Hand-over after the visit to the regional limb service

The service fits people who have lost a hand below the elbow. It owns the arms, lends them out and pays for every repair. It wants a left below-elbow prosthesis worked by muscle signals, with a quick-release wrist and a small hand of five motor-driven digits. It will take 100 a year in this side and size.

**Loads**
- A 15.5 kg bag (152 N) hung from the fingers, also with the forearm level.
- 500 N along the forearm when the wearer leans on the hand.
- 32 N against a fingertip, 44 N sideways on a finger, 40 N on the thumb.

**Use**
- At least 75 N of grip round a bottle. The hand closes within 1.5 s, and a held object stays held if the battery dies.
- About 600 grips between charges, from a 7.2 V supply and the service's 9 V adapters.
- The wearer has only the right hand free to take the hand off, refit it, switch on and charge. A released hand must not drop.
- Rain, splashes and sweat, but no immersion.

**Size**
- Palm at most 85 mm wide without the thumb. Open hand at most 195 mm from the wrist joint to the fingertips.
- Wrist at most 60 mm across, to pass a shirt cuff. Whole arm at most 1.1 kg.

**Fit**
- We get a scan of each stump. The first ends about 110 mm above the wrist joint. Stumps change, so whatever touches the skin will be renewed.
- The service's own electrodes, 27 x 18 x 9.5 mm, sit one on each side of the stump.

**Repairs**
- A knocked or snagged digit must not wreck its drive.
- A technician changes a damaged finger with hand tools, without touching any wiring.

**Money**
We quoted with a making cost of 5,000 euros an arm in mind. We are a prosthetics workshop with a small machine shop. Two fitters do all the assembly, and dedicated tooling for the whole product must stay under 15,000 euros.

# The design

**What the loads become inside the arm**

The bag gives 38 N a finger. With the forearm level it also bends the arm: 152 N at the knuckles is about 12 N m at the top of the palm, 80 mm away, and 33 N m where the forearm must open for service, 220 mm away.

The fingertip load is the hard one for the drives. I let the fingertip follow the knuckle through a rod, so 32 N placed 30 mm beyond the middle joint asks 3.2 N m of an open knuckle and 2.3 N m of a closed one.

**Where five drives fit**

A coreless motor with a 16:1 gearhead and encoder is 10 mm across and 42 mm long. The first finger segment is 33 mm long, so the motor can't live in the finger. Four drives therefore lie side by side in the palm, and the fingers carry no wires. Their 17.4 mm heads at 18.5 mm pitch span about 72 mm, and the covers bring the palm to 77 mm. The thumb has 75 mm from hinge to tip, so its motor goes inside it.

Each motor turns an M4 x 0.7 screw. At 1 A it gives 4.5 mN m; through the gearhead at 80% and the screw at 35%, that pulls the nut with 4.5 x 16 x 0.8 x 2π x 0.35 / 0.7 = 180 N. At 14,500 rpm the nut runs 10.6 mm/s and covers its 9.9 mm stroke in 0.94 s.

A coarse screw would be faster but would need a brake. This one has a lead angle of 3.6 degrees and holds itself while thread friction stays above about 0.06. That should answer the flat battery.

The nut pulls a 7 mm crank on the finger. The crank's true lever is 5.8 mm at full opening and 3.9 mm at full closing, so the rated fingertip load puts 550 to 580 N on the nut. No small gearhead takes that thrust. The motor shaft's flats slide in a socket of the screw, and a thrust ball bearing of 1,590 N static takes the pull.

**A finger that gives, and comes off**

A bronze link joins nut and crank. Its 1.8 x 1.9 mm waist carries 580 N at 170 MPa and should tear near 1.4 kN, before the bearing is marked. A 4.5 mm slot lets a knocked finger fold without turning the screw. A torsion spring in the middle joint straightens it again.

The finger stands on a base that slides into a dovetail from the palm side, locked by a ball and an M3 set screw. The base's guide is only 1.4 mm high, because at 1.9 mm the nut, run fully back, would still reach 0.3 mm into its path. To change a finger, the technician punches out the link pin, runs the nut back, loosens the screw and slides the finger out.

**The thumb**

Key grip and pinch need the thumb in two places. A sixth motor would add mass and cost, so the wearer swings it through 68 degrees by hand, between two notches with a sprung ball. For flexion, 40 N at 64 mm over a lever of at least 11.2 mm asks 229 N. A weaker link guards the smaller bearing there. A folded rubber boot covers both joints.

**A wrist for one hand**

A bayonet would lock the hand, but it would need a second bearing for turning. One ring of twelve 4 mm balls in a groove does both jobs. Six sprung balls hold the hand in 30 degree steps, with 6 x 9 N x 14.5 mm = 0.8 N m.

A ring turned 15 degrees frees the lock balls, and a sprung button bolts that ring. An ejector pushes the freed hand out a little, and a wire ring then holds it until it is pulled with about 20 N, so the wearer needn't turn the ring and pull the hand at once. Pushed home, the hand locks itself. All this fits under a 52 mm ribbed ring.

**Socket, battery and hatch**

A battery beside the stump would thicken the forearm. The 57 mm pack fits between wrist and stump end, with about 16 mm above it for its clip and leads. It comes out through a loose floor in the socket.

A silicone liner touches the skin and can be renewed alone. The rigid cuff behind it holds both electrodes, each on a foam cushion. A front hatch carries switch, charging contact and charger board. Because the hatch opening cuts the tube that bends, the cuff is 5.8 mm thick at the sides and back, runs on under the hatch and has a gusset at each lower corner.

**What 15,000 euros of tooling allows**

Moulds for shells of this size would use up the tooling money, and the cuff differs for every wearer. So forearm, hatch and hand covers are printed in PETG, and the liner is cured cold in printed moulds. The cuff carries the bag past the hatch opening, where layers of PETG could part, so a print bureau sinters it in nylon PA12. This costs sanding and painting, and the bureau's price for each cuff. Forearm, hatch and hand covers get walls of 1.8 mm.

Lasting moulds go only to small pieces that need them: knuckle base and first segment as investment castings, finger pads, thumb tip and boot in rubber. The first segment is steel because its fork ears are only 2.1 and 1.7 mm thick. Chassis, drive housings and thumb frame are milled 7075. The hard-worked wrist parts, lock ring and spigot, are hardened stainless steel. Links, finger cheeks and rods are cut from sheet or plate and then reamed. One motor type serves all digits, with a threaded front for the thumb.

**Wires and supply**

Four wires cross the turning wrist through a coaxial slip ring: supply, ground and two muscle signals. The controller lies under the back cover. The thumb's lead passes inside the boot. Three digits at most clamp at once, which draws 3.2 A for a moment. The charger takes 9 V and limits the pack to 8.4 V and 0.4 A.

**Building it**

Each finger is built with its drive as a unit and screwed to the chassis, after wrist plate, spigot and thumb bracket. Controller, palm cover, thumb, back cover and boot follow. The coupling, battery and printed forearm go together next, then electrodes, socket floor and liner. The hatch closes last. Two screws under a snap-in key open the hand.

**Check against the brief**

- *Bag:* hanging down, met in the finger drives if the four fingers share it: 38 N x 33 mm / 3.9 mm = 320 N on each nut with the fingers closed, and 38 N x 93 mm / 7 mm = about 500 N with the handle far out on level fingertips, against 580. The pull on the liner's two buttons, and the liner's hold on the stump, still have to be worked out and tested. With the forearm level, to be tested in fingers, wrist and cuff: I estimate 12 MPa across the cuff's printed layers and 18 at one spot on the edge of the opening. PETG may hold only 17 there; sintered PA12 holds about 40, which is 40 / 18 = 2.2 times the need in a single lift; for daily lifting its fatigue strength has to be checked. Missed for a bag off centre: more than 0.8 N m / 152 N = 5 mm to one side of the wrist's axis, it turns the hand out of its detent, friction aside, and can fall and hurt someone. Before release the wrist needs a positive lock against turning that the right hand can set and free; its strength and its room under the ribbed ring have to be worked out.
- *500 N:* to be tested, above all in the bonded joints. Shared evenly, it is 42 N a lock ball and under 2 MPa in the forearm shell.
- *Digit loads:* the links hold 32 N and 40 N at about 170 MPa, some 0.6 of the bronze's yield; the complete digits are to be tested, as is 44 N sideways.
- *Grip:* about 100 N estimated, to be tested. Fingertip pinch is weak: 180 N x 6.8 mm / 95 mm is 13 N a finger.
- *Closing:* 1.2 s running free, for the thumb, which is slowest; to be tested against the boot and the springs.
- *Power lost:* grip held by the screws, to be tested with greased threads.
- *600 grips:* 1,150 mAh leaves 6.9 A s each, to be tested.
- *Size:* met. Palm 77 mm of 85, open hand about 176 mm of 195, wrist 53 mm of 60 where the forearm begins.
- *Mass:* about 1,000 g, adding up the pieces. That leaves 100 g under 1.1 kg for the wrist lock and the hand's protection from water, whose mass has to be worked out, so the limit isn't shown to be met yet, and the scale will decide.
- *One-handed use:* provided for, to be tried by wearers. First the wire ring's 20 N must be measured, as it alone keeps a released hand from dropping.
- *Water:* to be tested at the battery bay, which foam tape and O-rings guard. Not met yet in the hand: wrist and finger joints have no seals, so a way to keep the controller and motors behind them dry has to be worked out.
- *Fit:* met in size: the liner's inner end lies 111 mm above the wrist's balls, for a stump end at about 110, and the cuff's windows of 18.8 x 32 mm take the electrodes, with room to slide them into their seats. Comfort and hold are to be tried on the stump.
- *Knocks and snags:* slot and links provided, to be tested.
- *Finger change:* provided for, to be tried. Run fully back, the nut clears the base's guide by 1.9 - 1.4 - 0.3 = 0.2 mm. The low guide still takes the sideways load: 44 N x 60 mm / 9.2 mm = 290 N on a flank of 0.8 x 7.2 mm is 50 MPa, and cast A356-T6 yields at about 165. The bases stand only 7 mm apart, too close for a punch, so an outer finger must come off before the middle one beside it.
- *Cost and tooling:* not costed. Printed shells, the shared motor and only six sets of lasting moulds serve them. Before release both sums need suppliers' prices, and the two fitters' hours for 100 arms a year need a trial build.

One more thin margin: with the palm down, the return spring gives an estimated 14 N mm at the knuckle against 12 of weight and friction, so full opening has to be tried that way up.

The model still lacks two changes named above: the wrist's positive lock against turning, and a way to keep the controller and motors dry.

design.py (build123d, millimetres) builds the pieces and their assembly, and ends with product, the parts list, where each made piece names the folder of its shop programs. Its other words: bodies: what moves as one, the first standing still; joins: how the copies of a body hold; joints: a tree, each at 0 in the pose drawn; after: joints that move first; holds_by: the pair that keeps a setting, or hand, or load; stops: copies that meet at the end of a range; loops: pins that close a linkage; couples: gears, screws, belts and cables; followers: pushed along until they touch; springs: their two ends; order: each copy with the way it comes from, and how far; show: about six seconds of the product at work; stands: false if it is held, hung or bolted down; mounted: what a wall, door or bench holds; bends: pressed aside as the other moves; yearly: how many are made in a year; spec: the ratings, loads, sizes and flows of such a product; drives: what moves each axis; tools: tool points with their payload; harnesses: wires and cables with their ends, holds and runs, cut to length. Part 1 of 4:

FILE: design.py
"""Myoelectric below-elbow prosthesis, left, with a quick-release wrist and a small five-motor hand.

Heights are measured from the middle of the ribbed ring. The back of the hand faces +x, thumb and panel -y.
"""
import functools
import math

from build123d import *


RING_HEIGHT = 155.7
CUT, BOTTOM = Mode.SUBTRACT, (Align.CENTER, Align.CENTER, Align.MIN)

# Screws: pitch, tap drill, clearance hole, countersink for ISO 10642
METRIC = {2: (0.4, 1.6, 2.2, 4.6), 2.5: (0.45, 2.05, 2.7, 5.8), 3: (0.5, 2.5, 3.2, 6.9), 4: (0.7, 3.3, 4.3, 9.2)}
SUNK = {2: 0.06, 2.5: 0.1, 3: 0.09}  # countersunk heads under the face
POINT, JIG_POINT = 140, 118  # points of a carbide drill and of a twist drill
PRESS = 0.02  # reamed under the size of a pressed pin or bush
LEAD_IN = 0.3  # chamfer at the mouth of a pin's hole or a fork
RUN = 0.1  # reamed over the size of a 2 mm pin that turns

# Forearm: height, half width, front
FOREARM = [(12.5, 27.4, 27.4, 27.4), (26, 28.4, 28.4, 28.4), (57, 30.8, 31, 31), (82, 32.8, 33, 33),
           (106, 34.8, 35, 35), (130, 36.5, 37, 37), (150, 37.3, 38, 39), (166, 37.3, 38.5, 41),
           (180, 39, 39.5, 42), (202, 41.5, 40.5, 42.5), (222, 39.5, 39, 41), (240, 33, 35, 37), (250, 27, 32, 33)]
# Trim line of the socket: degrees from the front toward +x, height
TRIM = [(-200, 229), (-180, 228), (-160, 229), (-130, 237), (-85, 243), (-50, 238), (-28, 218), (-12, 195), (-2, 187),
        (8, 185), (18, 187), (28, 196), (41, 216), (60, 237), (90, 242), (130, 235), (160, 229), (180, 228), (200, 229)]
CUFF_WALL, SKIRT_WALL, HATCH_WALL, SHELL_WALL = 3, 4, 1.8, 1.8
SHELL_STEP, SHELL_EDGE, SHADOW_GAP, BOND = 0.9, 0.7, 2, 0.1
CUFF_EDGE = [(-45, 22), (-31, 57), (-17, 87), (0, 117), (16, 131), (50, 136)]  # lower edge from the side: y, z
CUFF_LAP, GAP_DEPTH = 14, 1.9  # the lap lies inside the forearm shell, and steps up to the floor of the shadow gap
# At the sides and the back the skirt is thicker, for a lap of 3 and a neck of 3.9: angle, by how much, up to what height
SKIRT_BAND, SKIRT_TAPER = [(0, 0, 152), (38, 0, 152), (53, 1.8, 152), (82, 1.8, 152), (120, 1.8, 137), (180, 1.8, 139)], 15
HATCH_EDGE = [(-48, 66), (-33, 83), (-24, 95), (-14, 114), (-6.5, 136), (-5, 149), (-10, 158), (-22, 165), (-38, 172.5),
              (-48, 177)]
HATCH_LEDGE, HATCH_GAP = 3.5, 0.3
# Behind the sill the skirt runs on under the hatch, and carries the arm's bending past the opening. A gusset (x, z) backs each
# lower corner
HATCH_SILL, GUSSET, GUSSET_T = -19, [(18.6, 114), (18.6, 104), (21, 90), (32, 90), (32, 114)], 4.5
GASKET, GASKET_T, GASKET_FITTED = (0.6, 3.2), 1, 0.7  # foam tape on the ledge, from the hatch's edge inward
PLUG_D, PLUG_L, PLUG_Y, PLUG_GRIP = 5.6, 3.5, 20.6, (2.4, 3)  # a silicone plug shuts each key hole
HATCH_MAGNETS = [(x, HATCH_SILL, 147) for x in (-24, 24)]  # where each pair meets
HATCH_SCREWS, HATCH_SEAT, HATCH_BOSS, HATCH_ACCESS = [(x, HATCH_SILL, 114) for x in (-22, 22)], 7, 6, 5  # driven from the back
HEX_NUT, NUT_SHELF, NUT_BOSS, NUT_HOLE = (5, 2), 1.6, 8.6, 2.9  # ISO 4032 M2.5, captive in a slot behind a shelf of plastic
MAGNET_D, MAGNET_H, MAGNET_BOSS = 5, 2, 8
LINER_WALL, LINER_END, LINER_DOME = 2, 106, 124
# The socket narrows inside the forearm to the scan of the stump: height, at the sides, front, back
LINER_ROOM = [(106, 12.7, 16.7, 11), (124, 12.7, 16.7, 9.4), (138, 12, 14.5, 7), (152, 10.2, 10.4, 4.9), (166, 4.2, 4.2, 2),
              (184, 0, 0, 0), (250, 0, 0, 0)]
CUP_WALL, CUP_ROOT = 2, [(0, 164), (30, 164), (90, 162), (150, 152), (180, 152)]  # where the rigid cup leaves the cuff
# The cup's end: height, half width, front, back, fullness. Its floor lifts out, for the battery
CUP_END = [(101, 19, -14, 14, 4.5), (106, 19.2, -14.2, 16, 4.5), (112, 19.8, -15.2, 20.6, 3.6), (118, 21.5, -17.8, 24.6, 2.5)]
SOCKET_FLOOR, FLOOR_Z = (33.8, 23.6, 5.4), (103, 113)
ANCHORS, ANCHOR_D = [(0, 152, 20), (180, 131, 12)], 16  # the liner's buttons in the cup: angle, height, lean
BEAD = [(1.5, 0.05), (0.8, 1.7), (1.2, 3.5), (2.5, 4.9), (4.3, 5.3), (5.8, 4), (5.8, 2)]  # rolled rim: inward, upward
WING_SCREW_Z, WING_LEAN, POST_L, WING_WASHER = 233, 22, 4, (7, 3.2, 0.5)
ELECTRODE, ELECTRODE_R = (18, 27, 9.5), 4  # standard myoelectrode
ELECTRODE_AT, ELECTRODE_LEAN, ELECTRODE_GRIP = (19.2, 4, 138), 9, 0.8  # the windows are so much smaller
# Each electrode's four tabs pass notches in the cup and slide down behind two rails, into seats where its cushion holds them
TAB_Y, TAB_W, TAB_OUT, TAB_Z, TAB_SLIDE, TAB_SUNK = (-6, 5), 2.4, 1.8, (3.4, 5), 4.2, 0.6
ELECTRODE_PLAY, ELECTRODE_GIVE, ELECTRODE_EDGE, ELECTRODE_RAMP = 0.4, 1, 1.5, (2.5, 1.2)
CUSHION, CUSHION_T, CUSHION_FITTED = (8, 12, 3), 3, 2.2  # foam behind each electrode

# Panel, with z outward from its rim
PANEL_AT, PANEL_LEAN = (0, -37.2, 118), 4
PANEL_W, PANEL_H, PANEL_R, PANEL_DEPTH, PANEL_LIP = 28, 48, 7, 11, 1.5
CONTACT_Y, CONTACT_D, BUTTON_Y, BUTTON_D, BUTTON_STROKE = 3, 9.6, -13.5, 10, 1.5
SWITCH_D, SWITCH_H = 9.6, 6.5
PANEL_SEAL, SEAL_SEAT = (9.5, 1.5), (11.9, 2.1)  # an O-ring round the switch and round the contact
LAMP_Y, LAMP_W, LAMP_T, LAMP_L = 14.5, 10, 3, 9
PANEL_SCREWS = [(-9, 10), (9, -5.5)]
PANEL_BOARD = (30, 40, 1.6)

# Battery
BATTERY, BATTERY_R, BATTERY_Z = (33, 20, 57), 4, 28
CRADLE_WALL, CRADLE_BASE, CRADLE_TOP, CRADLE_SCREW_X = 1.6, 3, 58, 12.5
CLIP_W, CLIP_BARB = 10, 0.8

# Wrist
RIB_D, RIB_ROOT, RIB_L, RIB_BLOCKS = 52, 49.6, 17, 14
BAND_D, BAND_Z = 50, (8.7, 12.5)  # lamination ring, size 50
SLEEVE_D, SLEEVE_BORE, SLEEVE_TOP, SLEEVE_GROOVES, FLOOR_TOP = 48, 44, 26, (16.5, 21), 14
DRAINS, DRAIN_D, DRAIN_R, DRAIN_Z = (60, 120), 2, (20.9, 21.4), (11.7, 10.9)  # down from the floor, and out at the back
LOCK_D, LOCK_BORE, LOCK_Z, LOCK_TURN = 44.4, 40.1, (-6.9, 8.6), 15
COUPLING_D, COUPLING_BORE, COUPLING_Z, COUPLING_ROOF = 40, 34.1, (-8.5, 10.5), 2.4
COUPLING_FLANGE, COUPLING_FLANGE_TOP, COUPLING_PCD = 44, -7, 28
# The release button bolts the ring. Its places count outward from the wrist's axis; at the back
CATCH_ANGLE, CATCH_Z, CATCH_BORE, CATCH_FLOOR, CATCH_PRESS, KEYHOLE_D = 105, 5.3, 4, 8.6, 2.6, 4.2
CATCH_D, CATCH_COLLAR, CATCH_STEM, CATCH_POCKET, CATCH_SEAT, DISH_R, DISH_ARC = 3.94, (14.8, 22.2), 2.8, 3, 20.1, 23.5, 46
CATCH_WIRE = 0.35  # 2 N at rest and 4 N pressed
# A spring in a notch of the ring stands against a pin, and turns the ring shut with 2.6 to 5.6 N
RING_NOTCH_ANGLE, RING_NOTCH_Z, RING_SPRING_R, RING_SPRING_L, RING_PIN_R, RING_PIN_Z = 180, 5.5, 21.5, 14, 22.4, (6.5, 12.5)
# With 9 N the ejector pushes a freed hand out. It then stands behind one ball, which keeps the ring open until a hand is pushed
# right home
EJECTOR_ANGLE, EJECTOR_R, EJECTOR_D, EJECTOR_L, EJECTOR_HEAD, EJECTOR_STROKE = 285, 14.95, 3.94, 7.8, (4.5, 1.4), 5.2
EJECTOR_BORES, EJECTOR_SEATS, EJECTOR_WIRE = (4, 4.6), (2.8, 12.7), 0.45
# A wire ring in the coupling's mouth drops into the ball race of a freed hand, and holds it until it is pulled with 20 N
KEEPER_WIRE, KEEPER_ARC, KEEPER_FREE, KEEPER_GROOVE, KEEPER_Z = 1.4, 335, 14, 37, (-7.6, -6.1)
BALLS, BALL_D, BALL_R, BALL_Z, RACE_R = 12, 4, 18.03, -2.5, 18
POCKET_D, POCKET_R, POCKET_TOP = 8, 17.4, 0.3  # behind each ball when the ring is turned
SPIGOT_D, SPIGOT_TOP, SPIGOT_FLANGE, SPIGOT_Z = 34, 2.2, 44, (-13, -8.8)
SPIGOT_PCD, SPIGOT_ANGLES, SPIGOT_HOLE, PILOT_D, PILOT_L = 28, (-150, 0, 150), 12, 16, 1.5
HOLLOW_R, HOLLOW_W, HOLLOW_TOP = 11.9, 5.4, -0.4  # lightening pockets in the spigot
HOLLOWS = [(-75, 106), (75, 106), (180, 16)]  # their middle and arc
DIMPLES, DETENT_R, DIMPLE_D = 12, 14.5, 2.2
DETENT_BALL, DETENT_BORE = 3, 3.1
# Stepped holes (diameter, depth) whose lips keep the balls in when the hand is off
BALL_CAGE, DETENT_CAGE = [(BALL_D + 0.1, 2.5), (BALL_D - 0.1, 4)], [(DETENT_BORE, 7.85), (DETENT_BALL - 0.1, 9)]
SPRING_D, SPRING_WIRE = 2.8, 0.5  # six at 9 N hold the wrist with 0.8 N m, friction aside
DETENT_ANGLES = (15, 75, 165, 195, 255, 345)  # clear of the screws and the release button
COAX_PIN, COAX_BODY, COAX_FLANGE, COAX_TOP, RECEPTACLE_D, RECEPTACLE_Z = 7, 14, 18, 18, 16, -11.5
PLATE_D, PLATE_T, WRIST_THREAD = 41, 4, 7

# Hand: height, palm, back, thumb side, far side, fullness
HAND = [(-85.5, -15.5, 18, -37.8, 37.8, 3.3), (-83.5, -18, 18.9, -38.3, 38.3, 3.3), (-79, -20, 19.6, -38.6, 38.6, 3.2),
        (-65, -21, 21, -38.7, 38.3, 3.1), (-47, -22, 22.5, -38.7, 37.3, 2.9), (-35, -22.3, 23, -37.7, 35.8, 2.7),
        (-27, -22.7, 23.3, -35.3, 34.2, 2.4), (-21, -23, 23.3, -30.5, 30.3, 2.15), (-16.5, -23, 23.2, -25.5, 25, 2),
        (-13.1, -23, 23, -23.7, 23.5, 2)]
COVER_WALL, COVER_END, SEAM_X, SEAM_LAP = 1.8, 1.5, -5.5, 2
COVER_SCREWS, COVER_SEAT, COVER_BOSS = [(0, -48.5), (0, -74)], 14.5, 7.2  # y, z; under the key
SPACER_D, SPACER_L = 4, 15  # from the chassis to each nut of the palm cover, so that the screws don't bend it
KEY_L, KEY_W, KEY_Z = 48, 18, -55.5
# The key's switch makes at 0.5 and would bottom at 1.2, but the key lands on the floor of its well at 0.9
KEY_X, KEY_WELL, KEY_SWITCH_Z, PLUNGER_D, PLUNGER_H, PLUNGER_STROKE = 21.2, (18.8, 20.3), -58, 3, 5.2, 1.2
PRONG_W, PRONG_T, PRONG_Y, PRONG_X, PRONG_BARB, PRONG_GAP = 10, 0.8, 6.4, (16.4, 23.4), 0.4, 0.2
KEY_CROWN = [(23.3, -30), (25.6, -60), (24.2, -81)]  # x, z

# Chassis
CHASSIS_X, GROOVE_X, BRACKET_SEAT_X, BOSS_X, BOSS_D = (2, 8.5), 6, 4, 9.8, 4.4
CHASSIS_END, MOUNT_THREAD = -82.5, 4.4
# Its two legs end in feet that reach toward the palm and the back, with a screw at each end
LEG_X, LEG_END, LEG_FILLET, LEG_Y, LEG_W, LEG_SCREW_X = (-4.5, 11.5), (-23.2, -27), 2.3, 14, 7, (-1, 8)
BOARD_W, BOARD_Z, BOARD_T = 54, (-80, -34), 1.2
BOARD_SCREWS = [(-23.5, -48.5), (23.5, -48.5), (-18, -76.5), (18, -76.5)]  # y, z
FINGER_SOCKETS, THUMB_SOCKET = {"index": -21.8, "middle": -11.8, "ring": 11.8, "little": 21.8}, (-13, -49.5)

# Fingers: across, height of the knuckle, fan. A finger's sizes count from its knuckle pin
KNUCKLE_X = 2
FINGERS = {"index": (-27.75, -105, -3), "middle": (-9.25, -107, -1), "ring": (9.25, -107, 1), "little": (27.75, -105, 3)}
FIRST_L, FIRST_ANGLE, OUTER_ANGLE, FINGER_RANGE = 33, 38, 61, (-30, 60)
PIVOT, PIN, BUSH_D, BUSH_L, BUSH_BORE, BUSH_EDGE = 3, 2, 4, 2.2, 3.07, 0.2  # pressed in, a bush keeps 0.05 of play
BUSH_HEAD, BUSH_SINK, BUSH_PROUD = 4.8, 5, 0.1  # its head stops it, and takes the side thrust
ROD_ROOT, ROD_END, ROD_T, ROD_SLOT = (6.5, -24), (5.9, 131), 5, 5.6  # radius and angle from the two pivots
CRANK, CRANK_ANGLE, DRIVE_X = 7, 75, -7
LINK_L, LINK_T, LINK_R, LINK_SLOT, LINK_GIVE, GIVE_W, LINK_WAIST = 11, 1.9, 2.6, 2.2, 4.5, 2.25, 1.8
LINK_EYE_R = 2.3  # at the nut, where it clears the screw's tip
NUT_D, NUT_BORE, NUT_Z, NUT_FORK, NUT_THREAD_END = 6.95, 7, (-2.5, 16.7), 2.7, 1.5
SCREW_D, SCREW_LEAD, SCREW_TIP, COLLAR_D, COLLAR_T = 4, 0.7, 18.5, 9, 1.2
# Thrust ball bearing F6-12M (bore, outside, height, washer). It slides in through a window, and drops into its seat
BEARING, BEARING_Z, BEARING_SUNK, WINDOW_X = (6, 12, 4.5, 1.3), 32.8, 0.6, -3.5
RETAINER_T, RETAINER_SLOT, RETAINER_X, END_PLAY = 0.91, 1, -1.5, 0.1
# A screw's tip in a slot through the nut's wall stops it just past full opening, where the drive takes its zero. The tip stays
# 0.6 off the lead screw
LIMIT_Z, LIMIT_SEAT, LIMIT_GROOVE, LIMIT_W = 19.5, 6.6, (2.4, 14.8), 2.2
MOTOR_D, GEARHEAD_L, ARMATURE_L, ENCODER_L = 10, 13, 24, 5
# The shaft's two flats slide in a socket of the lead screw, so that the gearhead gives torque and takes no thrust
SHAFT_D, SHAFT_L, SHAFT_FLATS, SOCKET_PLAY, SOCKET_DEPTH = 2, 3.5, 1.5, 0.06, 3
HEAD_X, HEAD_W, HEAD_Z, HEAD_R = (-13.3, 11), 17.4, (12, 24), 6
FLUTE_D, FLUTE_DEPTH, FLUTE_TOP = 12.7, 0.5, 19  # a scoop in the back of each head
BARREL_BACK, BARREL_W, BARREL_TOP, MOUNT_Z = 4, 12.6, 53, (29.5, 35.5)
CLAMP_AT, CLAMP_HEAD, CLAMP_SUNK, SLIT_W, SAW_D, SAW_AT = (0.9, 49.5), 4.1, 2.2, 0.8, 25, (7.5, 51)  # x, z
GUIDE_W, GUIDE_DEPTH, GUIDE_END, GUIDE_ANGLE = 8.6, 2, 5.2, 60
LOCK_X, LOCK_LEAN, LOCK_SEAT, LOCK_THREAD, LOCK_HOLE = 3.8, 10, 3.6, 12, 20  # a key reaches it past the bent finger
BASE_W, BASE_BACK, BASE_CHANNEL, BASE_EAR, BASE_WEB, PUNCH_HOLE, GUIDE_PLAY = 11.4, 9.5, 7.6, 4.2, -2, 2.4, 0.03
PUNCH_SINK = 4.4
# First segment: along, half width, back
FIRST = [(-6, 8, 8.6), (2, 8, 8.6), (8, 7.8, 9.3), (14, 7, 9.7), (20, 6.5, 9.3), (26, 6.8, 8.5), (32, 7, 8.2), (38, 7, 8.2)]
FORK_GAP, FORK_DEPTH, TONGUE_GAP, FIRST_BACK_END, FIRST_ROOF, FIRST_EARS = 11.8, 8.3, 10.6, 23.8, 6.8, (4.8, 3.5)
BRIDGE, BRIDGE_X, BRIDGE_W, CRANK_W = (13, 19.5), (-5.6, -2.8), 9.4, 6.6
PAD, PAD_X, PAD_W, PAD_GROOVES, PAD_GROOVE_D = (12.2, 22.4), (-8.6, -3.8), 12, (-2.2, 0, 2.2), 1
# Outer segment: along, palm, back, half width
OUTER = [(-7, -5, 8.6, 6.5), (0, -4.8, 10, 6.7), (8, -1.8, 11.8, 6.6), (15, 0.6, 12.2, 6.4), (22, -0.6, 11, 6.2),
         (29, -1.8, 8.8, 5.9), (39, -2.4, 5.8, 5.4)]
LITTLE_SHORTER = (3, 4)  # the little finger's tip stands so far toward the palm and the knuckle
OUTER_DOME, TONGUE_W = 32, 10.2
# Two metal cheeks carry the sleeve and the rod's pin, with 47 MPa at the rated load. Their rounds: x, z, radius
CHEEK_T, CHEEK_EYE, CHEEK_BACK = 1.52, 2.7, (2.5, 3, 3.6)
CHEEK_THROAT, CHEEK_TANG = (-2.8, -11.5, -5.5), (4.4, -16, 1.7)  # the tang is bonded in the fingertip
TIP_HOLLOW, TIP_HOLLOW_FLOOR = [(1.7, -22, 0.6), (0.1, -31, 0.6)], 3.8  # in each flank of the pad
TIP_PAD = [(-9, 18.5), (3.4, 20), (-0.6, 42), (-9, 42)]  # x, along
# Return spring: with 11.6 to 22 N mm it lifts the finger right open, palm down
COIL_WIRE, COIL_R, COIL_TURNS, COIL_PITCH, COIL_FREE, COIL_ROOM = 0.55, 2.45, 10, 0.56, -150, 6.5
COIL_LEGS = [(11.9, 239), (6, 27)]  # length, direction

# Thumb. Its sizes count from its hinge pin, x toward the palm
SWING_AT, OPPOSED, SWING, THUMB_ARM, THUMB_RANGE = (-19, -16.1, -44), 8, 68, 26.5, (-50, 10)
THUMB_CRANK, THUMB_CRANK_ANGLE, THUMB_LINK_X = 13, -70, 11.3  # the rated 40 N ask 230 N at most of the screw
THUMB_X, THUMB_R, THUMB_CAP, THUMB_TIP = 6.5, 10.5, -59, -75
FRAME_W, FRAME_GAP, FRAME_EAR, FRAME_X, FRAME_Z, FRAME_ROUND = 13.2, 6.7, 3.4, (0.4, 15.3), (-35.3, -8.5), 6
SHELL_SCREW_AT, SHELL_MOUTH = (-2.2, -18), -7
# The link lies beside the screw, so a short nut leaves room for the whole gearmotor
THUMB_NUT_D, THUMB_NUT_BORE, THUMB_NUT_X, THUMB_NUT_Z = 10.92, 11, 8.8, (-4.8, 2.7)
# A pin above the nut's rim stops it just past full opening. It is pressed in against a gauge in the fork
THUMB_LIMIT_AT, THUMB_LIMIT_END, THUMB_LIMIT_L = (6, -0.6), -3.6, 4
THUMB_LINK_T, THUMB_LINK_SLOT, THUMB_EYE_R, THUMB_WAIST = 1.52, 1.8, 2.1, 0.9
# Thrust ball bearing F4-9M behind a web of the frame takes the pull, and a washer on the gearhead's case the push
THUMB_BEARING, THUMB_WEB, THUMB_COLLAR_D, SPINDLE_TIP, THRUST_WASHER = (4, 9, 4, 1.2), (-24.1, -22.6), 7.6, -4.6, (9, 3.2, 0.8)
NOSE_PITCH, NOSE_CORE, NOSE_L, NOSE_COLLAR = 0.75, 9.3, 5, 12  # the gearhead's threaded front
CARRIER_EYE, ANCHOR_EYE, ARCH = 3.4, 2.3, (8.25, -61, 2.5)  # the arch over the screw's tip: distance, angle, radius
ARM_W, HUB_R, HUB_Z, SWING_SHAFT, SWING_BORE, SWING_BUSH = 6.4, 6.2, (4.1, 12.9), 4, 4.07, 5.5
LUG_T, LUG_R, SPINE_X, WEB_W, FOOT_W, FOOT_SCREWS = 4, 7.5, 6.5, 4.6, 9, (3, 12.2)
NOTCH_D, STOP_Y, SENSOR_AT, SENSOR_MAGNET = 2.6, 5.6, (-2.4, -5), 3
SENSOR_STEP, SENSOR_SUNK, SWING_SINK = -3.7, 2, 6.5  # on a step of the upper lug the sensor gets about 20 mT
THUMB_SPRING_D, THUMB_WIRE = 2.95, 0.55  # 16 N hold the swing with about 0.3 N m
TIE_D, TIE_AT = 2.2, (18.8, 15)  # for the thumb lead's cable tie
# Boot: middle, turn from -x toward -y, tilt downward, half width, half height of its root, three guide rings and its cuff
BOOT_ROOT = (-15, -19.7, -44, 42, 0, 23.3, 25.5)
BOOT = [(-20.5, -22, -39.5, 23, -2, 24, 18.5), (-37.5, -24, -38, 32, 58, 17.5, 28), (-40.5, -19.5, -43.5, -4, 84, 13.5, 14),
        (-38.8, -18.9, -50.5, 8, 90, 12.5, 12.5)]
BOOT_WALL, BOOT_SLEEVE, BOOT_FOLDS = 1, 2.5, (2, 2.2, 1.8, 1.2, 0)
# Over the palm the small folds run into one deep one, which stores the wall that the open key grip needs. The shift of each guide
# ring; then, by the angle round the boot, the shares of that shift and of the small folds
DEEP_FOLD = [(-28, 20, 62), (8, 12, -24), (-18, -2, 38), (0, 0, 0)]
FOLD_SHARES = [(0, 0, 1), (100, 0, 1), (130, 0.12, 0.8), (160, 0.52, 0.5), (190, 0.83, 0), (220, 1, 0), (245, 0.46, 0), (270, 0, 0.6),
               (295, 0, 1), (360, 0, 1)]
CUFF_R, CUFF_END = 13, -12  # the cuff, on the thumb
BEAD_R, NECK_R, RIDGE_R, RIDGE_Z = 9.8, 10.3, 11.8, -8.7  # its bead is stretched over a ridge into the shell's neck


def sin(a):
    return math.sin(math.radians(a))


def cos(a):
    return math.cos(math.radians(a))


def swung(r, angle, about=(0, 0)):
    """(x, z) at r from about, turned from straight down toward -x."""
    return about[0] - r * sin(angle), about[1] - r * cos(angle)


def polar(r, angle):
    return r * cos(angle), r * sin(angle)


def heading(a, b):
    """The angle of the line from a to b, from straight down toward -x."""
    return math.degrees(math.atan2(a[0] - b[0], a[1] - b[1]))


# Places that follow from the sizes
MIDDLE_AT = swung(FIRST_L, FIRST_ANGLE)
ROD_A, ROD_B = swung(*ROD_ROOT), swung(*ROD_END, MIDDLE_AT)
ROD_L = math.dist(ROD_A, ROD_B)
ROD_EYE = swung(ROD_END[0], ROD_END[1] - OUTER_ANGLE)
CRANK_AT, CRANK_EYE = swung(CRANK, CRANK_ANGLE), swung(CRANK, CRANK_ANGLE - FIRST_ANGLE)
NUT_AT = (DRIVE_X, CRANK_AT[1] + math.sqrt(LINK_L ** 2 - (CRANK_AT[0] - DRIVE_X) ** 2))
ANCHOR_AT = swung(THUMB_CRANK, THUMB_CRANK_ANGLE)
THUMB_NUT_AT = (THUMB_LINK_X, ANCHOR_AT[1] - math.sqrt(LINK_L ** 2 - (ANCHOR_AT[0] - THUMB_LINK_X) ** 2))
MOTOR_L = GEARHEAD_L + ARMATURE_L + ENCODER_L
COLLAR_Z = BEARING_Z + BEARING[2]
RETAINER_Z = COLLAR_Z + COLLAR_T + END_PLAY
MOTOR_Z = RETAINER_Z + RETAINER_SLOT
THUMB_MOTOR_Z, THUMB_COLLAR_Z = FRAME_Z[0] + NOSE_L, THUMB_WEB[0] - THUMB_BEARING[2]
THUMB_DRIVE_END = THUMB_MOTOR_Z - MOTOR_L
NOSE_THREAD = NOSE_L + 1.6 * NOSE_PITCH
FOOT_TOP = HEAD_Z[0] + GUIDE_DEPTH - 0.6  # low enough to slide out under the nut when that is run fully back
BALL_IN_CONE = DETENT_BALL / 2 * math.sqrt(2)
LOCK_BALL = Pos(LOCK_X, 0, HEAD_Z[0] + GUIDE_DEPTH + DIMPLE_D / 2 - BALL_IN_CONE) * Rot(0, -LOCK_LEAN, 0)
LOCK_MOUTH = LOCK_BALL * Pos(0, 0, DETENT_BALL / 2)
WRIST_DETENT_Z = SPIGOT_TOP - DIMPLE_D / 2 + BALL_IN_CONE
NOTCH_EDGE = HUB_R - NOTCH_D ** 2 / 8 / HUB_R
THUMB_DETENT_X = NOTCH_EDGE + math.sqrt(DETENT_BALL ** 2 / 4 - HUB_R ** 2 + NOTCH_EDGE ** 2)
SPRING_SEAT = math.sqrt(DETENT_BALL ** 2 / 4 - (SPRING_D / 2 - SPRING_WIRE) ** 2)
WRIST_SPRING_L = COUPLING_Z[1] - WRIST_DETENT_Z - SPRING_SEAT
FOOT_X = BRACKET_SEAT_X - SWING_AT[0]
THUMB_SPRING_L = FOOT_X - THUMB_DETENT_X - math.sqrt(DETENT_BALL ** 2 / 4 - (THUMB_SPRING_D / 2 - THUMB_WIRE) ** 2)
SLOT_FLOOR = ANCHOR_AT[1] + THUMB_EYE_R + 0.3
HUB_MID = sum(HUB_Z) / 2
BRACKET_Z = (HUB_Z[0] - 0.1 - LUG_T, HUB_Z[1] + 0.1 + LUG_T)
LUG_GAP = BRACKET_Z[1] - BRACKET_Z[0] - 2 * LUG_T
PLATE_Z = SPIGOT_Z[0] - PLATE_T
LEG_SCREWS = [(x, y) for x in LEG_SCREW_X for y in (-LEG_Y, LEG_Y)]
SPIGOT_SCREWS = [polar(SPIGOT_PCD / 2, a) for a in SPIGOT_ANGLES]
DIMPLES_AT = [polar(DETENT_R, (k + 0.5) * 360 / DIMPLES) for k in range(DIMPLES)]
DETENTS_AT = [polar(DETENT_R, a) for a in DETENT_ANGLES]
CATCH = Pos(0, 0, CATCH_Z) * Rot(0, 0, CATCH_ANGLE) * Rot(0, 90, 0)
CATCH_SPRING_AT = CATCH_FLOOR - (CATCH_BORE - SPRING_D) / 2 * cos(JIG_POINT / 2) / sin(JIG_POINT / 2)
CATCH_STROKE = CATCH_COLLAR[0] - CATCH_FLOOR
COUPLING_SCREWS = [polar(COUPLING_PCD / 2, a) for a in (45, 135, 225, 315)]
BALL_ANGLES = [(k + 0.5) * 360 / BALLS for k in range(BALLS)]
EJECTOR_AT = polar(EJECTOR_R, EJECTOR_ANGLE)
EJECTOR_STOP = SPIGOT_TOP + EJECTOR_L - EJECTOR_HEAD[1] - EJECTOR_STROKE
RING_NOTCH = Rot(0, 0, RING_NOTCH_ANGLE)
RING_SPRING = RING_NOTCH * Pos(RING_SPRING_R, -RING_SPRING_L / 2, RING_NOTCH_Z + SPRING_D / 2 + 0.1) * Rot(-90, 0, 0)
RING_PIN_AT = polar(RING_PIN_R, RING_NOTCH_ANGLE + math.degrees(math.asin((RING_SPRING_L + PIN) / 2 / RING_PIN_R)))
KEEPER_R, KEEPER_MID = (SPIGOT_D + KEEPER_WIRE) / 2, sum(KEEPER_Z) / 2
KNUCKLES = [Pos(KNUCKLE_X, y, z) * Rot(fan, 0, 0) for y, z, fan in FINGERS.values()]
HATCH_NUTS = [Plane(spot, x_dir=(0, 0, 1), z_dir=(0, -1, 0)).location for spot in HATCH_SCREWS]
COVER_NUTS = [Pos(CHASSIS_X[0] - SPACER_L + NUT_SHELF, y, z) * Rot(0, -90, 0) for y, z in COVER_SCREWS]
PANEL = Pos(PANEL_AT) * Rot(90 + PANEL_LEAN, 0, 0)
ELECTRODES = [Pos(s * ELECTRODE_AT[0], *ELECTRODE_AT[1:]) * Rot(0, 0, s * 90) * Rot(90 + ELECTRODE_LEAN, 0, 0) for s in (-1, 1)]


def at(place, x=0, y=0, z=0):
    return list((place * Pos(x, y, z)).position)


def way(place, x=0, y=0, z=0):
    return list((place * Pos(x, y, z)).position - place.position)


DRIVE_SCREWS = [at(k, z=z)[1:] for k in KNUCKLES for z in MOUNT_Z]
BRACKET_SCREWS = [(SWING_AT[1], SWING_AT[2] + z) for z in FOOT_SCREWS]


# ---------------------------------------------------------------- sketches and features

def outline(corners):
    """A face through corners (x, y) or (x, y, radius)."""
    points, ends = [Vector(c[0], c[1]) for c in corners], []
    for k, corner in enumerate(corners):
        p, r = points[k], corner[2] if len(corner) > 2 else 0
        a, b = (points[k - 1] - p).normalized(), (points[(k + 1) % len(points)] - p).normalized()
        half = a.get_angle(b) / 2
        back = r * cos(half) / sin(half)
        ends.append((p + a * back, p + (a + b).normalized() * (r / sin(half) - r), p + b * back) if r else (p, p, p))
    return closed(ends)


def belt(circles):
    """A face whose edge runs anticlockwise round circles (x, y, radius); a negative radius is a hollow."""
    normals, ends = [], []
    for (x0, y0, r0), (x1, y1, r1) in zip(circles, circles[1:] + circles[:1]):
        normals.append(math.degrees(math.atan2(y1 - y0, x1 - x0) - math.acos((r0 - r1) / math.hypot(x1 - x0, y1 - y0))))
    for k, (x, y, r) in enumerate(circles):
        turn = (normals[k] - normals[k - 1]) % 360 - 360 * (r < 0)
        ends.append([Vector(x, y) + Vector(polar(r, normals[k - 1] + turn * f)) for f in (0, 0.5, 1)])
    return closed(ends)


def closed(ends):
    """The face inside arcs (start, middle, end) and the lines between them."""
    edges = []
    for arc, after in zip(ends, ends[1:] + ends[:1]):
        if (arc[0] - arc[2]).length > 1e-6:
            edges.append(Edge.make_three_point_arc(*arc))
        if (arc[2] - after[0]).length > 1e-6:
            edges.append(Edge.make_line(arc[2], after[0]))
    return Face(Wire(edges))


def across(face, width, y=0):
    """A side view (x, z) extruded across y."""
    return Solid.extrude(Plane.XZ.offset(width / 2 - y) * face, (0, width, 0))


def upright(face, z0, z1):
    return Solid.extrude(Pos(0, 0, z0) * face, (0, 0, z1 - z0))


def edgewise(face, x0, x1):
    """A view (y, z) extruded from x0 to x1."""
    return Solid.extrude(Plane.YZ.offset(x0) * face, (x1 - x0, 0, 0))


def oblong(x0, x1, y0, y1, r=0):
    return outline([(x0, y0, r), (x1, y0, r), (x1, y1, r), (x0, y1, r)])


def centred(w, h, r=0, x=0, y=0):
    return oblong(x - w / 2, x + w / 2, y - h / 2, y + h / 2, r)


def flared(gap, floor, mouth, r=0):
    """The gap of a fork, with a lead-in at its mouth."""
    w, out = gap / 2, math.copysign(1, mouth - floor)
    half = [(w, floor, r), (w, mouth - out * LEAD_IN), (w + LEAD_IN + 1, mouth + out)]
    return outline(half + [(-c[0], *c[1:]) for c in half[::-1]])


def turned(profile):
    """Corners (diameter, z) revolved about z."""
    return Solid.revolve(Plane.XZ * outline([(c[0] / 2, *c[1:]) for c in profile]), 360, Axis.Z)


def hole(d, start, along, depth, point=0, sink=0):
    """Cuts a hole, with a drill's point or a 90 degree countersink if asked."""
    mouth = [(sink, 0), (d, (sink - d) / 2)] if sink else [(d, 0)]
    tip = d / 2 / math.tan(math.radians(point / 2)) if point else 0
    add(Plane(start, z_dir=along) * turned([(0, 0), *mouth, (d, depth), (0, depth + tip)]), mode=CUT)


def tapped(d, start, along, depth):
    """Cuts a blind thread, and its tap drill 1.6 pitches deeper."""
    hole(METRIC[d][1], start, along, depth + 1.6 * METRIC[d][0], point=POINT)
    hole(d, start, along, depth)


def countersunk(d, start, along, depth):
    hole(METRIC[d][2], start, along, depth, sink=METRIC[d][3])


def cross_hole(d, spot):
    hole(d, (spot[0], -20, spot[1]), (0, 1, 0), 40)


def pin_hole(d, spot, width):
    """Cuts a cross hole with a lead-in on the side that its pin comes from."""
    cross_hole(d, spot)
    hole(d, (spot[0], -width / 2 - 0.2, spot[1]), (0, 1, 0), 1, sink=d + 2 * LEAD_IN + 0.4)


def bush_seats(spot, width):
    """Cuts a cross hole, countersunk on both sides for the heads of two bushes."""
    for side in (-1, 1):
        hole(BUSH_D - PRESS, (spot[0], side * width / 2, spot[1]), (0, -side, 0), width, sink=BUSH_SINK)


def pinch(spot, width, sunk, saw):
    """Cuts a sawn slit, and the hole of an M2 screw across it."""
    side = (spot[0], width / 2, spot[1])
    hole(SAW_D, (saw[0], -SLIT_W / 2, saw[1]), (0, 1, 0), SLIT_W)
    cross_hole(2, spot)
    hole(METRIC[2][2], side, (0, -1, 0), width / 2)
    hole(CLAMP_HEAD, side, (0, -1, 0), sunk)


def nut_slot(place):
    """Cuts a screw's hole along z, and the slot in which its nut slides in along x."""
    w, high = (HEX_NUT[0] + BOND) / 2, HEX_NUT[1] + 2 * BOND
    corner = w / cos(30)
    hole(NUT_HOLE, at(place), way(place, z=1), NUT_SHELF + high + 1)
    slot = outline([(-corner, 0), (-corner / 2, -w), (6, -w), (6, w), (-corner / 2, w)])
    add(place * upright(slot, NUT_SHELF, NUT_SHELF + high), mode=CUT)


def dimple(spot, outward):
    add(Plane(spot, z_dir=outward) * turned([(0, -DIMPLE_D / 2), (DIMPLE_D + 1, 0.5), (0, 0.5)]), mode=CUT)


def smooth(rows, z):
    """The sizes at z, on curves through the rows that never overshoot them."""
    k = min(max(sum(r[0] <= z for r in rows) - 1, 0), len(rows) - 2)
    rate = lambda j, i: (rows[j + 1][i] - rows[j][i]) / (rows[j + 1][0] - rows[j][0])

    def slope(j, i):
        p, q = rate(max(j - 1, 0), i), rate(min(j, len(rows) - 2), i)
        return 2 * p * q / (p + q) if p * q > 0 else 0

    h = rows[k + 1][0] - rows[k][0]
    t = min(max((z - rows[k][0]) / h, 0), 1)
    return [(1 - t) ** 2 * ((1 + 2 * t) * rows[k][i] + t * h * slope(k, i))
            + t * t * ((3 - 2 * t) * rows[k + 1][i] + (t - 1) * h * slope(k + 1, i)) for i in range(1, len(rows[0]))]


def steps(a, b, count):
    return [a + (b - a) * k / count for k in range(count + 1)]


def oval(z, x0, x1, y0, y1, n=2, count=32, start=170):
    """Points round a section; n is 2 for an ellipse, and more for a fuller one."""
    turns = steps(start, start + 360, count)[:-1]
    reach = [(abs(cos(a)) ** n + abs(sin(a)) ** n) ** (-1 / n) for a in turns]
    return [Vector(x0 + x1 + (x1 - x0) * r * cos(a), y0 + y1 + (y1 - y0) * r * sin(a), 2 * z) / 2 for a, r in zip(turns, reach)]


def loop(points):
    return Wire([Edge.make_spline(points, periodic=True, parameters=list(range(len(points) + 1)))])


def lofted(rings):
    return Solid.make_loft([loop(r) for r in rings])


def sewn(skins, caps=()):
    """The solid inside skins, each lofted through its rings, and flat caps."""
    faces = [Shell.make_loft([loop(r) for r in rings], ruled=len(rings) == 2).face() for rings in skins]
    return Solid(Shell(faces + [Face(loop(r)) for r in caps])).fix()


# ---------------------------------------------------------------- forearm

AROUND = steps(-180, 180, 48)[:-1]


def forearm_point(angle, z, inset=0, room=(0, 0, 0), dome=1):
    side, front, back = (size - inset - less for size, less in zip(smooth(FOREARM, z), room))
    return Vector(dome * side * sin(angle), (back - front) / 2 - dome * (back + front) / 2 * cos(angle), z)


def trim(angle):
    return smooth(TRIM, angle)[0]


def rising(z0, t, angle):
    """Heights that run from a level ring at z0 (t = 0) to the trim line (t = 1)."""
    notch = min(h for _, h in TRIM)
    return z0 + (notch - z0) * t + (trim(angle) - notch) * t ** 2


@functools.cache
def forearm_body(inset, z0=12.5, z1=178):
    return lofted([[forearm_point(a, z, inset) for a in AROUND[::2]] for z in steps(z0, z1, 18)])


def skirt_wall(angle, z):
    more, top = smooth(SKIRT_BAND, abs(angle))
    return SKIRT_WALL + more * smooth([(0, 1), (top, 1), (top + SKIRT_TAPER, 0), (250, 0)], z)[0]


def under_cuff(drop):
    """All that lies below the cuff's lower edge, lowered by drop."""
    edge = [(y, z - drop) for y, z in CUFF_EDGE]
    rest = Wire.make_polygon([edge[-1], (edge[-1][0], -9), (edge[0][0], -9), edge[0]], close=False)
    return edgewise(Face(Wire([Edge.make_spline([Vector(p) for p in edge]), *rest.edges()])), -50, 50)


def hatch_zone(inset):
    """All that lies in front of the hatch's edge, drawn in by inset."""
    edge = Edge.make_spline([Vector(p) for p in HATCH_EDGE])
    points = [edge @ t + Vector(0, 0, inset).cross(edge % t) for t in steps(0, 1, 30)]
    return edgewise(Face(Wire([Edge.make_spline(points), Edge.make_line(points[-1], points[0])])), -50, 50)


WING_SCREWS = [Pos(forearm_point(s * 90, WING_SCREW_Z, 0.4)) * Rot(0, s * (90 - WING_LEAN), 0) for s in (-1, 1)]
WING_GRIP = (CUFF_WALL + LINER_WALL - 0.4) * cos(WING_LEAN)


def make_forearm_shell():
    with BuildPart() as shell:
        add(forearm_body(SHELL_STEP))
        chamfer(shell.faces().sort_by(Axis.Z)[0].edges(), SHELL_EDGE)
        add(forearm_body(SHELL_STEP + SHELL_WALL, SLEEVE_TOP, 170), mode=CUT)
        add(under_cuff(SHADOW_GAP), mode=Mode.INTERSECT)
        hole(SLEEVE_D + 2 * BOND, (0, 0, BAND_Z[1]), (0, 0, 1), 20, sink=SLEEVE_D + 0.8)
        for x, _, z in HATCH_SCREWS:  # for the hatch's screws and their key
            boss = Solid.make_cylinder(HATCH_ACCESS / 2 + 1.2, 15, Plane((x, PLUG_Y, z), z_dir=(0, 1, 0)))
            add(boss & forearm_body(HATCH_WALL))
            hole(HATCH_ACCESS, (x, HATCH_SEAT, z), (0, 1, 0), 40)
    return shell.part


def liner_point(angle, z, inset=0, dome=1):
    return forearm_point(angle, z, CUFF_WALL + inset, smooth(LINER_ROOM, z), dome)


def liner_wall(inset):
    """Rings of the liner's outer or inner face, from its closed end to the trim line."""
    depth = LINER_DOME - LINER_END - inset
    return ([[liner_point(a, LINER_DOME - depth * cos(turn), inset, sin(turn)) for a in AROUND] for turn in steps(15, 75, 4)]
            + [[liner_point(a, rising(LINER_DOME, t, a), inset) for a in AROUND] for t in steps(0, 1, 14)])


def up_to_root(z0, t, angle):
    """Heights that run from a level ring at z0 (t = 0) to the root of the cup (t = 1)."""
    return z0 + t * (smooth(CUP_ROOT, abs(angle))[0] - z0)


LINER_ANCHORS = [Pos(liner_point(a, z)) * Rot(0, 0, a) * Rot(90 + lean, 0, 0) for a, z, lean in ANCHORS]


def floor_outline(more=0):
    w, d, r = SOCKET_FLOOR
    return centred(w + 2 * more, d + 2 * more, r + more)


def make_cuff():
    """The rigid socket: its cup backs the liner all over, inside a skirt that carries the forearm shell and the hatch."""
    outer, seat = [[forearm_point(a, rising(35, t, a)) for a in AROUND] for t in steps(0, 1, 24)], liner_wall(0)
    skirt = [[forearm_point(a, up_to_root(35, t, a), skirt_wall(a, up_to_root(35, t, a))) for a in AROUND] for t in steps(0, 1, 18)]
    cup = [[liner_point(a, up_to_root(LINER_DOME, t, a), -CUP_WALL) for a in AROUND] for t in steps(0, 1, 7)]
    end = [*(oval(z, -w, w, front, back, n, len(AROUND), start=90) for z, w, front, back, n in CUP_END), cup[0]]
    within = forearm_body(SKIRT_WALL - 0.8)
    spared = lofted([[forearm_point(a, z, skirt_wall(60, z - 2) + 0.3) for a in AROUND[::2]] for z in steps(30, 178, 18)])
    half, high = (size / 2 + ELECTRODE_PLAY for size in ELECTRODE[:2])
    window = make_block(2 * half, 2 * high + TAB_SLIDE, ELECTRODE[2] + ELECTRODE_GIVE + 3, ELECTRODE_R + ELECTRODE_PLAY, ELECTRODE_EDGE)
    with BuildPart() as cuff:
        add(sewn([outer, [outer[-1], seat[-1]], seat, end, cup, [cup[-1], skirt[-1]], skirt, [outer[0], skirt[0]]], [seat[0], end[0]]))
        add(under_cuff(CUFF_LAP) - spared, mode=CUT)
        add(under_cuff(SHADOW_GAP - BOND) - forearm_body(SHELL_STEP + SHELL_WALL + BOND), mode=CUT)
        add(under_cuff(0) - forearm_body(GAP_DEPTH), mode=CUT)
        add((hatch_zone(HATCH_LEDGE) & upright(oblong(-60, 60, -60, HATCH_SILL), 0, 200)) - spared, mode=CUT)
        add(hatch_zone(0) - forearm_body(HATCH_WALL + GASKET_FITTED), mode=CUT)
        add([across(outline([(s * x, z) for x, z in GUSSET]), GUSSET_T, HATCH_SILL + GUSSET_T / 2) & within for s in (-1, 1)])
        for x, y, z in HATCH_SCREWS:  # lugs on the cup
            add(across(centred(HATCH_BOSS, HATCH_BOSS - 0.4, 0, x - math.copysign(0.4, x), z), HATCH_SEAT - y, (HATCH_SEAT + y) / 2))
            hole(METRIC[2.5][2], (x, HATCH_SEAT, z), (0, -1, 0), 30, sink=METRIC[2.5][2] + 2 * LEAD_IN)
            hole(HATCH_ACCESS, (x, HATCH_SEAT, z), (0, 1, 0), 12)
            hole(NUT_BOSS + 2 * HATCH_GAP, (x, y, z), (0, -1, 0), 4)
        add(upright(floor_outline(), FLOOR_Z[0], 140), mode=CUT)
        add(upright(centred(SOCKET_FLOOR[0], BATTERY[1] + 0.8, BATTERY_R + 0.4), 90, FLOOR_Z[0]), mode=CUT)
        for x, y, z in HATCH_MAGNETS:  # lugs that grow from the sill
            r = MAGNET_BOSS / 2
            lug = oblong(x - r - 8 * (x < 0), x + r + 8 * (x > 0), z - r, z + r, r)
            add(across(lug, 3.4, y + 1.7) & within)
            hole(MAGNET_D + BOND, (x, y, z), (0, 1, 0), MAGNET_H)
        for place in ELECTRODES:  # rails, window, seats, notches and the cushion's pad
            add([place * upright(centred(3.4, 19, 0, s * (half + 0.7), -0.5), 1.4, TAB_Z[0] + TAB_SUNK) for s in (-1, 1)])
            add(place * upright(centred(*CUSHION), ELECTRODE[2] + 1, 20) & within)
            add([place * Pos(0, TAB_SLIDE / 2, -3) * window,
                 *(place * upright(centred(2 * (half + TAB_OUT + ELECTRODE_PLAY), TAB_W + 2 * ELECTRODE_PLAY, y=y + up), floor, 6)
                   for y in TAB_Y for up, floor in ((0, TAB_Z[0]), (TAB_SLIDE, -3))),
                 place * upright(centred(*(size + 1 for size in CUSHION)), 7, ELECTRODE[2] + CUSHION_FITTED)], mode=CUT)
        for place in LINER_ANCHORS:
            hole(ANCHOR_D, at(place, z=-3), way(place, z=1), 3.5 + CUP_WALL)
        for place in WING_SCREWS:
            hole(4.2, at(place), way(place, z=-1), 8)
            hole(WING_WASHER[0] + 0.4, at(place), way(place, z=1), 3)
    return cuff.part


def make_socket_floor():
    with BuildPart() as floor:
        add(upright(floor_outline(-0.2), *FLOOR_Z))
        chamfer(floor.edges().group_by(Axis.Z)[0], LEAD_IN)
        add(lofted(liner_wall(0)[:5]), mode=CUT)
    return floor.part


def make_electrode_cushion():
    with BuildPart() as cushion:
        add(upright(centred(*CUSHION), 0, CUSHION_T))
    return cushion.part


def make_hatch():
    with BuildPart() as hatch:
        add(forearm_body(0, 70, 176))
        add(forearm_body(HATCH_WALL), mode=CUT)
        add(hatch_zone(HATCH_GAP), mode=Mode.INTERSECT)
        for x, y, z in HATCH_MAGNETS:
            boss = Solid.make_cylinder(MAGNET_BOSS / 2 - 0.4, 20, Plane((x, y, z), z_dir=(0, -1, 0)))
            add(boss & forearm_body(SHELL_STEP))
            hole(MAGNET_D + BOND, (x, y, z), (0, -1, 0), MAGNET_H)
        for place in HATCH_NUTS:
            add(place * Solid.make_cylinder(NUT_BOSS / 2, 20) & forearm_body(SHELL_STEP))
            nut_slot(place)
        less = PANEL_LIP - BOND
        add(PANEL * upright(centred(PANEL_W - 2 * less, PANEL_H - 2 * less, PANEL_R - less), -PANEL_DEPTH, 1), mode=CUT)
    return hatch.part

def make_hatch_gasket():
    floor = HATCH_WALL + GASKET_FITTED
    with BuildPart() as gasket:
        add(forearm_body(floor - GASKET_T, 70, 176))
        add(forearm_body(floor), mode=CUT)
        add(hatch_zone(GASKET[0]), mode=Mode.INTERSECT)
        add(hatch_zone(GASKET[1]), mode=CUT)
    return gasket.part


def bead_ring(inward, upward):
    ring = []
    for a in AROUND:
        edge = forearm_point(a, trim(a), inward)
        along = forearm_point(a + 5, trim(a + 5), inward) - forearm_point(a - 5, trim(a - 5), inward)
        up = forearm_point(a, trim(a) + 1, inward) - edge
        ring.append(edge + along.cross(up).cross(along).normalized() * upward)
    return ring


def liner_windows():
    window = centred(ELECTRODE[0] - ELECTRODE_GRIP, ELECTRODE[1] - ELECTRODE_GRIP, ELECTRODE_R - ELECTRODE_GRIP / 2)
    return [*(place * upright(window, -5, 8) for place in ELECTRODES),
            *(place * Pos(0, 0, -12) * Solid.make_cylinder(2, 12) for place in WING_SCREWS)]


def make_inner_socket():
    outer, inner, bead = liner_wall(0), liner_wall(LINER_WALL), [bead_ring(*b) for b in BEAD]
    root, head = 0.3 - LINER_WALL, CUP_WALL + 0.2
    button = turned([(0, root), (ANCHOR_D, root), (ANCHOR_D, head), (ANCHOR_D + 1.6, head), (ANCHOR_D - 1, head + 2), (0, head + 2)])
    with BuildPart() as socket:
        add(sewn([outer, [outer[-1], bead[0]], [*bead, inner[-1]], inner], [outer[0], inner[0]]))
        add([place * button for place in LINER_ANCHORS])  # the arm hangs on these, and the two posts only keep the brim
        add(liner_windows(), mode=CUT)
    return socket.part


def make_panel():
    with BuildPart() as panel:
        add(upright(centred(PANEL_W, PANEL_H, PANEL_R), -7, 0))
        fillet(panel.edges().group_by(Axis.Z)[-1], 0.8)
        add(PANEL.inverse() * forearm_body(-0.02, 70, 176), mode=CUT)
        add(upright(centred(PANEL_W - 2 * PANEL_LIP, PANEL_H - 2 * PANEL_LIP, PANEL_R - PANEL_LIP), -PANEL_DEPTH, -0.5))
        dish = [Pos(0, 0, z) * centred(PANEL_W - 2 * rim, PANEL_H - 2 * rim, PANEL_R - rim) for z, rim in ((0, 1.8), (-1.2, 3.6))]
        loft(dish, ruled=True, mode=CUT)
        add(upright(centred(15, 38, 2.5), -2, -0.4))
        add(Pos(0, BUTTON_Y) * turned([(0, -2), (14.4, -2), (14.4, -0.3), (13, 0.5), (0, 0.5)]))
        for d, y in ((BUTTON_D + 0.5, BUTTON_Y), (CONTACT_D + 0.2, CONTACT_Y)):
            hole(d, (0, y, 1), (0, 0, -1), 13)
            hole(SEAL_SEAT[0], (0, y, -PANEL_DEPTH), (0, 0, 1), SEAL_SEAT[1], sink=SEAL_SEAT[0] + 2 * LEAD_IN)
        add(upright(centred(LAMP_W + 2 * BOND, LAMP_T + 2 * BOND, y=LAMP_Y), -12, 1), mode=CUT)
        for x, y in PANEL_SCREWS:
            hole(1.7, (x, y, -PANEL_DEPTH), (0, 0, 1), 6)
    return panel.part


def make_light_guide():
    with BuildPart() as guide:
        add(upright(centred(LAMP_W, LAMP_L), 0, LAMP_T))
    return guide.part


def make_panel_board():
    with BuildPart() as board:
        add(upright(centred(*PANEL_BOARD[:2], 1), 0, PANEL_BOARD[2]))
        for x, y in PANEL_SCREWS:
            hole(2.4, (-x, y, 0), (0, 0, 1), 2)
    return board.part


def make_battery_cradle():
    w, d = BATTERY[0] + 0.4, BATTERY[1] + 0.4
    floor, catch = FLOOR_TOP + CRADLE_BASE, BATTERY_Z + BATTERY[2] + 0.3
    inner, outer, barb = w / 2, w / 2 + CRADLE_WALL, BATTERY[0] / 2 - CLIP_BARB
    clip = [(inner, CRADLE_TOP - 1), (outer, CRADLE_TOP - 1), (outer, catch + 3.5), (inner + 0.4, catch + 3.5), (barb, catch + 0.8),
            (barb, catch), (inner, catch)]
    with BuildPart() as cradle:
        add(upright(centred(w + 2 * CRADLE_WALL, d + 2 * CRADLE_WALL, BATTERY_R + CRADLE_WALL), FLOOR_TOP, CRADLE_TOP))
        add(upright(centred(w, d, BATTERY_R), BATTERY_Z, CRADLE_TOP), mode=CUT)
        chamfer(cradle.faces().sort_by(Axis.Z)[-1].inner_wires()[0].edges(), 0.6)
        add(upright(centred(w - 2, d - 3, 3), floor, BATTERY_Z), mode=CUT)
        add(across(outline([(-4, floor), (4, floor), (4, 25), (0, 29), (-4, 25)]), 10, -10), mode=CUT)  # cable door
        add(across(oblong(-10, 10, BATTERY_Z + 6, CRADLE_TOP + 5, 4), 4, d / 2), mode=CUT)
        hole(12.4, (0, 0, FLOOR_TOP), (0, 0, 1), CRADLE_BASE)
        add(coax_flange(0.2), mode=CUT)
        for side in (-1, 1):
            hole(METRIC[2.5][2], (side * CRADLE_SCREW_X, 0, FLOOR_TOP), (0, 0, 1), CRADLE_BASE)
            add(across(outline([(side * x, z) for x, z in clip]), CLIP_W))
    return cradle.part


# ---------------------------------------------------------------- wrist

LAMINATION_OUTSIDE = [(BAND_D - 0.6, BAND_Z[0]), (BAND_D, BAND_Z[0] + 0.3), (BAND_D, BAND_Z[1]), (SLEEVE_D, BAND_Z[1]),
                      (SLEEVE_D, SLEEVE_TOP - 0.5), (SLEEVE_D - 1, SLEEVE_TOP)]
LAMINATION_CUP = [(SLEEVE_BORE + 1, SLEEVE_TOP), (SLEEVE_BORE, SLEEVE_TOP - 0.5), (SLEEVE_BORE, FLOOR_TOP),
                  (COAX_BODY + 0.1, FLOOR_TOP)]
LAMINATION_SEAT = [(COUPLING_D + 0.7, BAND_Z[0]), (COUPLING_D + 0.1, BAND_Z[0] + 0.3), (COUPLING_D + 0.1, COUPLING_Z[1]),
                   (COAX_BODY + 0.1, COUPLING_Z[1])]
COUPLING_OUTSIDE = [(COUPLING_FLANGE, COUPLING_Z[0]), (COUPLING_FLANGE, COUPLING_FLANGE_TOP), (COUPLING_D, COUPLING_FLANGE_TOP),
                    (COUPLING_D, COUPLING_Z[1] - 0.5), (COUPLING_D - 1, COUPLING_Z[1])]
COUPLING_INSIDE = [(COUPLING_BORE + 0.8, COUPLING_Z[0]), (COUPLING_BORE, COUPLING_Z[0] + 0.4), (COUPLING_BORE, COUPLING_ROOF),
                   (COAX_BODY + 0.1, COUPLING_ROOF), (COAX_BODY + 0.1, COUPLING_Z[1])]
SPIGOT_OUTSIDE = [(SPIGOT_D - 2, SPIGOT_TOP), (SPIGOT_D, SPIGOT_TOP - 1), (SPIGOT_D, SPIGOT_Z[1]),
                  (SPIGOT_FLANGE - 0.6, SPIGOT_Z[1]), (SPIGOT_FLANGE, SPIGOT_Z[1] - 0.3), (SPIGOT_FLANGE, SPIGOT_Z[0])]
SPIGOT_PILOT = [(PILOT_D - 0.6, SPIGOT_Z[0] - PILOT_L), (PILOT_D - 0.04, SPIGOT_Z[0] - PILOT_L + 0.3), (PILOT_D - 0.04, SPIGOT_Z[0])]
SPIGOT_INSIDE = [(RECEPTACLE_D + 0.8, SPIGOT_TOP), (RECEPTACLE_D + BOND, SPIGOT_TOP - 0.4), (RECEPTACLE_D + BOND, RECEPTACLE_Z),
                 (SPIGOT_HOLE, RECEPTACLE_Z), (SPIGOT_HOLE, SPIGOT_Z[0] - PILOT_L)]
DRAIN_HOLES = [leg for a in DRAINS for leg in (((*polar(DRAIN_R[0], a), FLOOR_TOP), (0, 0, -1), FLOOR_TOP - DRAIN_Z[0]),
                                               ((*polar(BAND_D / 2, a), DRAIN_Z[1]), (*polar(-1, a), 0), BAND_D / 2 - DRAIN_R[1]))]


def groove(root, z0, z1):
    add(turned([(root, z0), (root + 8, z0), (root + 8, z1), (root, z1)]), mode=CUT)


def make_lamination_ring():
    with BuildPart() as ring:
        add(turned(LAMINATION_OUTSIDE + LAMINATION_CUP + LAMINATION_SEAT[::-1]))
        for z in SLEEVE_GROOVES:  # keys for the bond
            groove(SLEEVE_D - 1, z, z + 2)
        for x, y in COUPLING_SCREWS:
            countersunk(3, (x, y, FLOOR_TOP), (0, 0, -1), 4)
        for side in (-1, 1):
            hole(2.5, (side * CRADLE_SCREW_X, 0, FLOOR_TOP), (0, 0, -1), 4)
        hole(PIN - PRESS, (*RING_PIN_AT, BAND_Z[0]), (0, 0, 1), RING_PIN_Z[1] - BAND_Z[0], JIG_POINT)
        hole(CATCH_POCKET, (*EJECTOR_AT, COUPLING_Z[1]), (0, 0, 1), EJECTOR_SEATS[1] - COUPLING_Z[1] - 0.05, JIG_POINT)
        for drain in DRAIN_HOLES:
            hole(DRAIN_D, *drain, JIG_POINT)
    return ring.part


def make_coupling():
    with BuildPart() as coupling:
        add(turned(COUPLING_OUTSIDE + COUPLING_INSIDE[::-1]))
        for a in BALL_ANGLES:
            for d, depth in BALL_CAGE:
                hole(d, (*polar(COUPLING_D / 2, a), BALL_Z), polar(-1, a), depth, point=POINT)
        hole(CATCH_BORE, at(CATCH, z=COUPLING_D / 2), way(CATCH, z=-1), COUPLING_D / 2 - CATCH_FLOOR, JIG_POINT, CATCH_BORE + 2 * LEAD_IN)
        for x, y in COUPLING_SCREWS:
            hole(3, (x, y, COUPLING_Z[1]), (0, 0, -1), 9)
        for x, y in DETENTS_AT:
            for d, depth in DETENT_CAGE:
                hole(d, (x, y, COUPLING_Z[1]), (0, 0, -1), depth, point=POINT)
        for d, z in zip(EJECTOR_BORES, (COUPLING_ROOF - 0.5, EJECTOR_STOP)):
            hole(d, (*EJECTOR_AT, COUPLING_Z[1]), (0, 0, -1), COUPLING_Z[1] - z, JIG_POINT)
        hole(KEEPER_GROOVE, (0, 0, KEEPER_Z[0]), (0, 0, 1), KEEPER_Z[1] - KEEPER_Z[0])
    return coupling.part
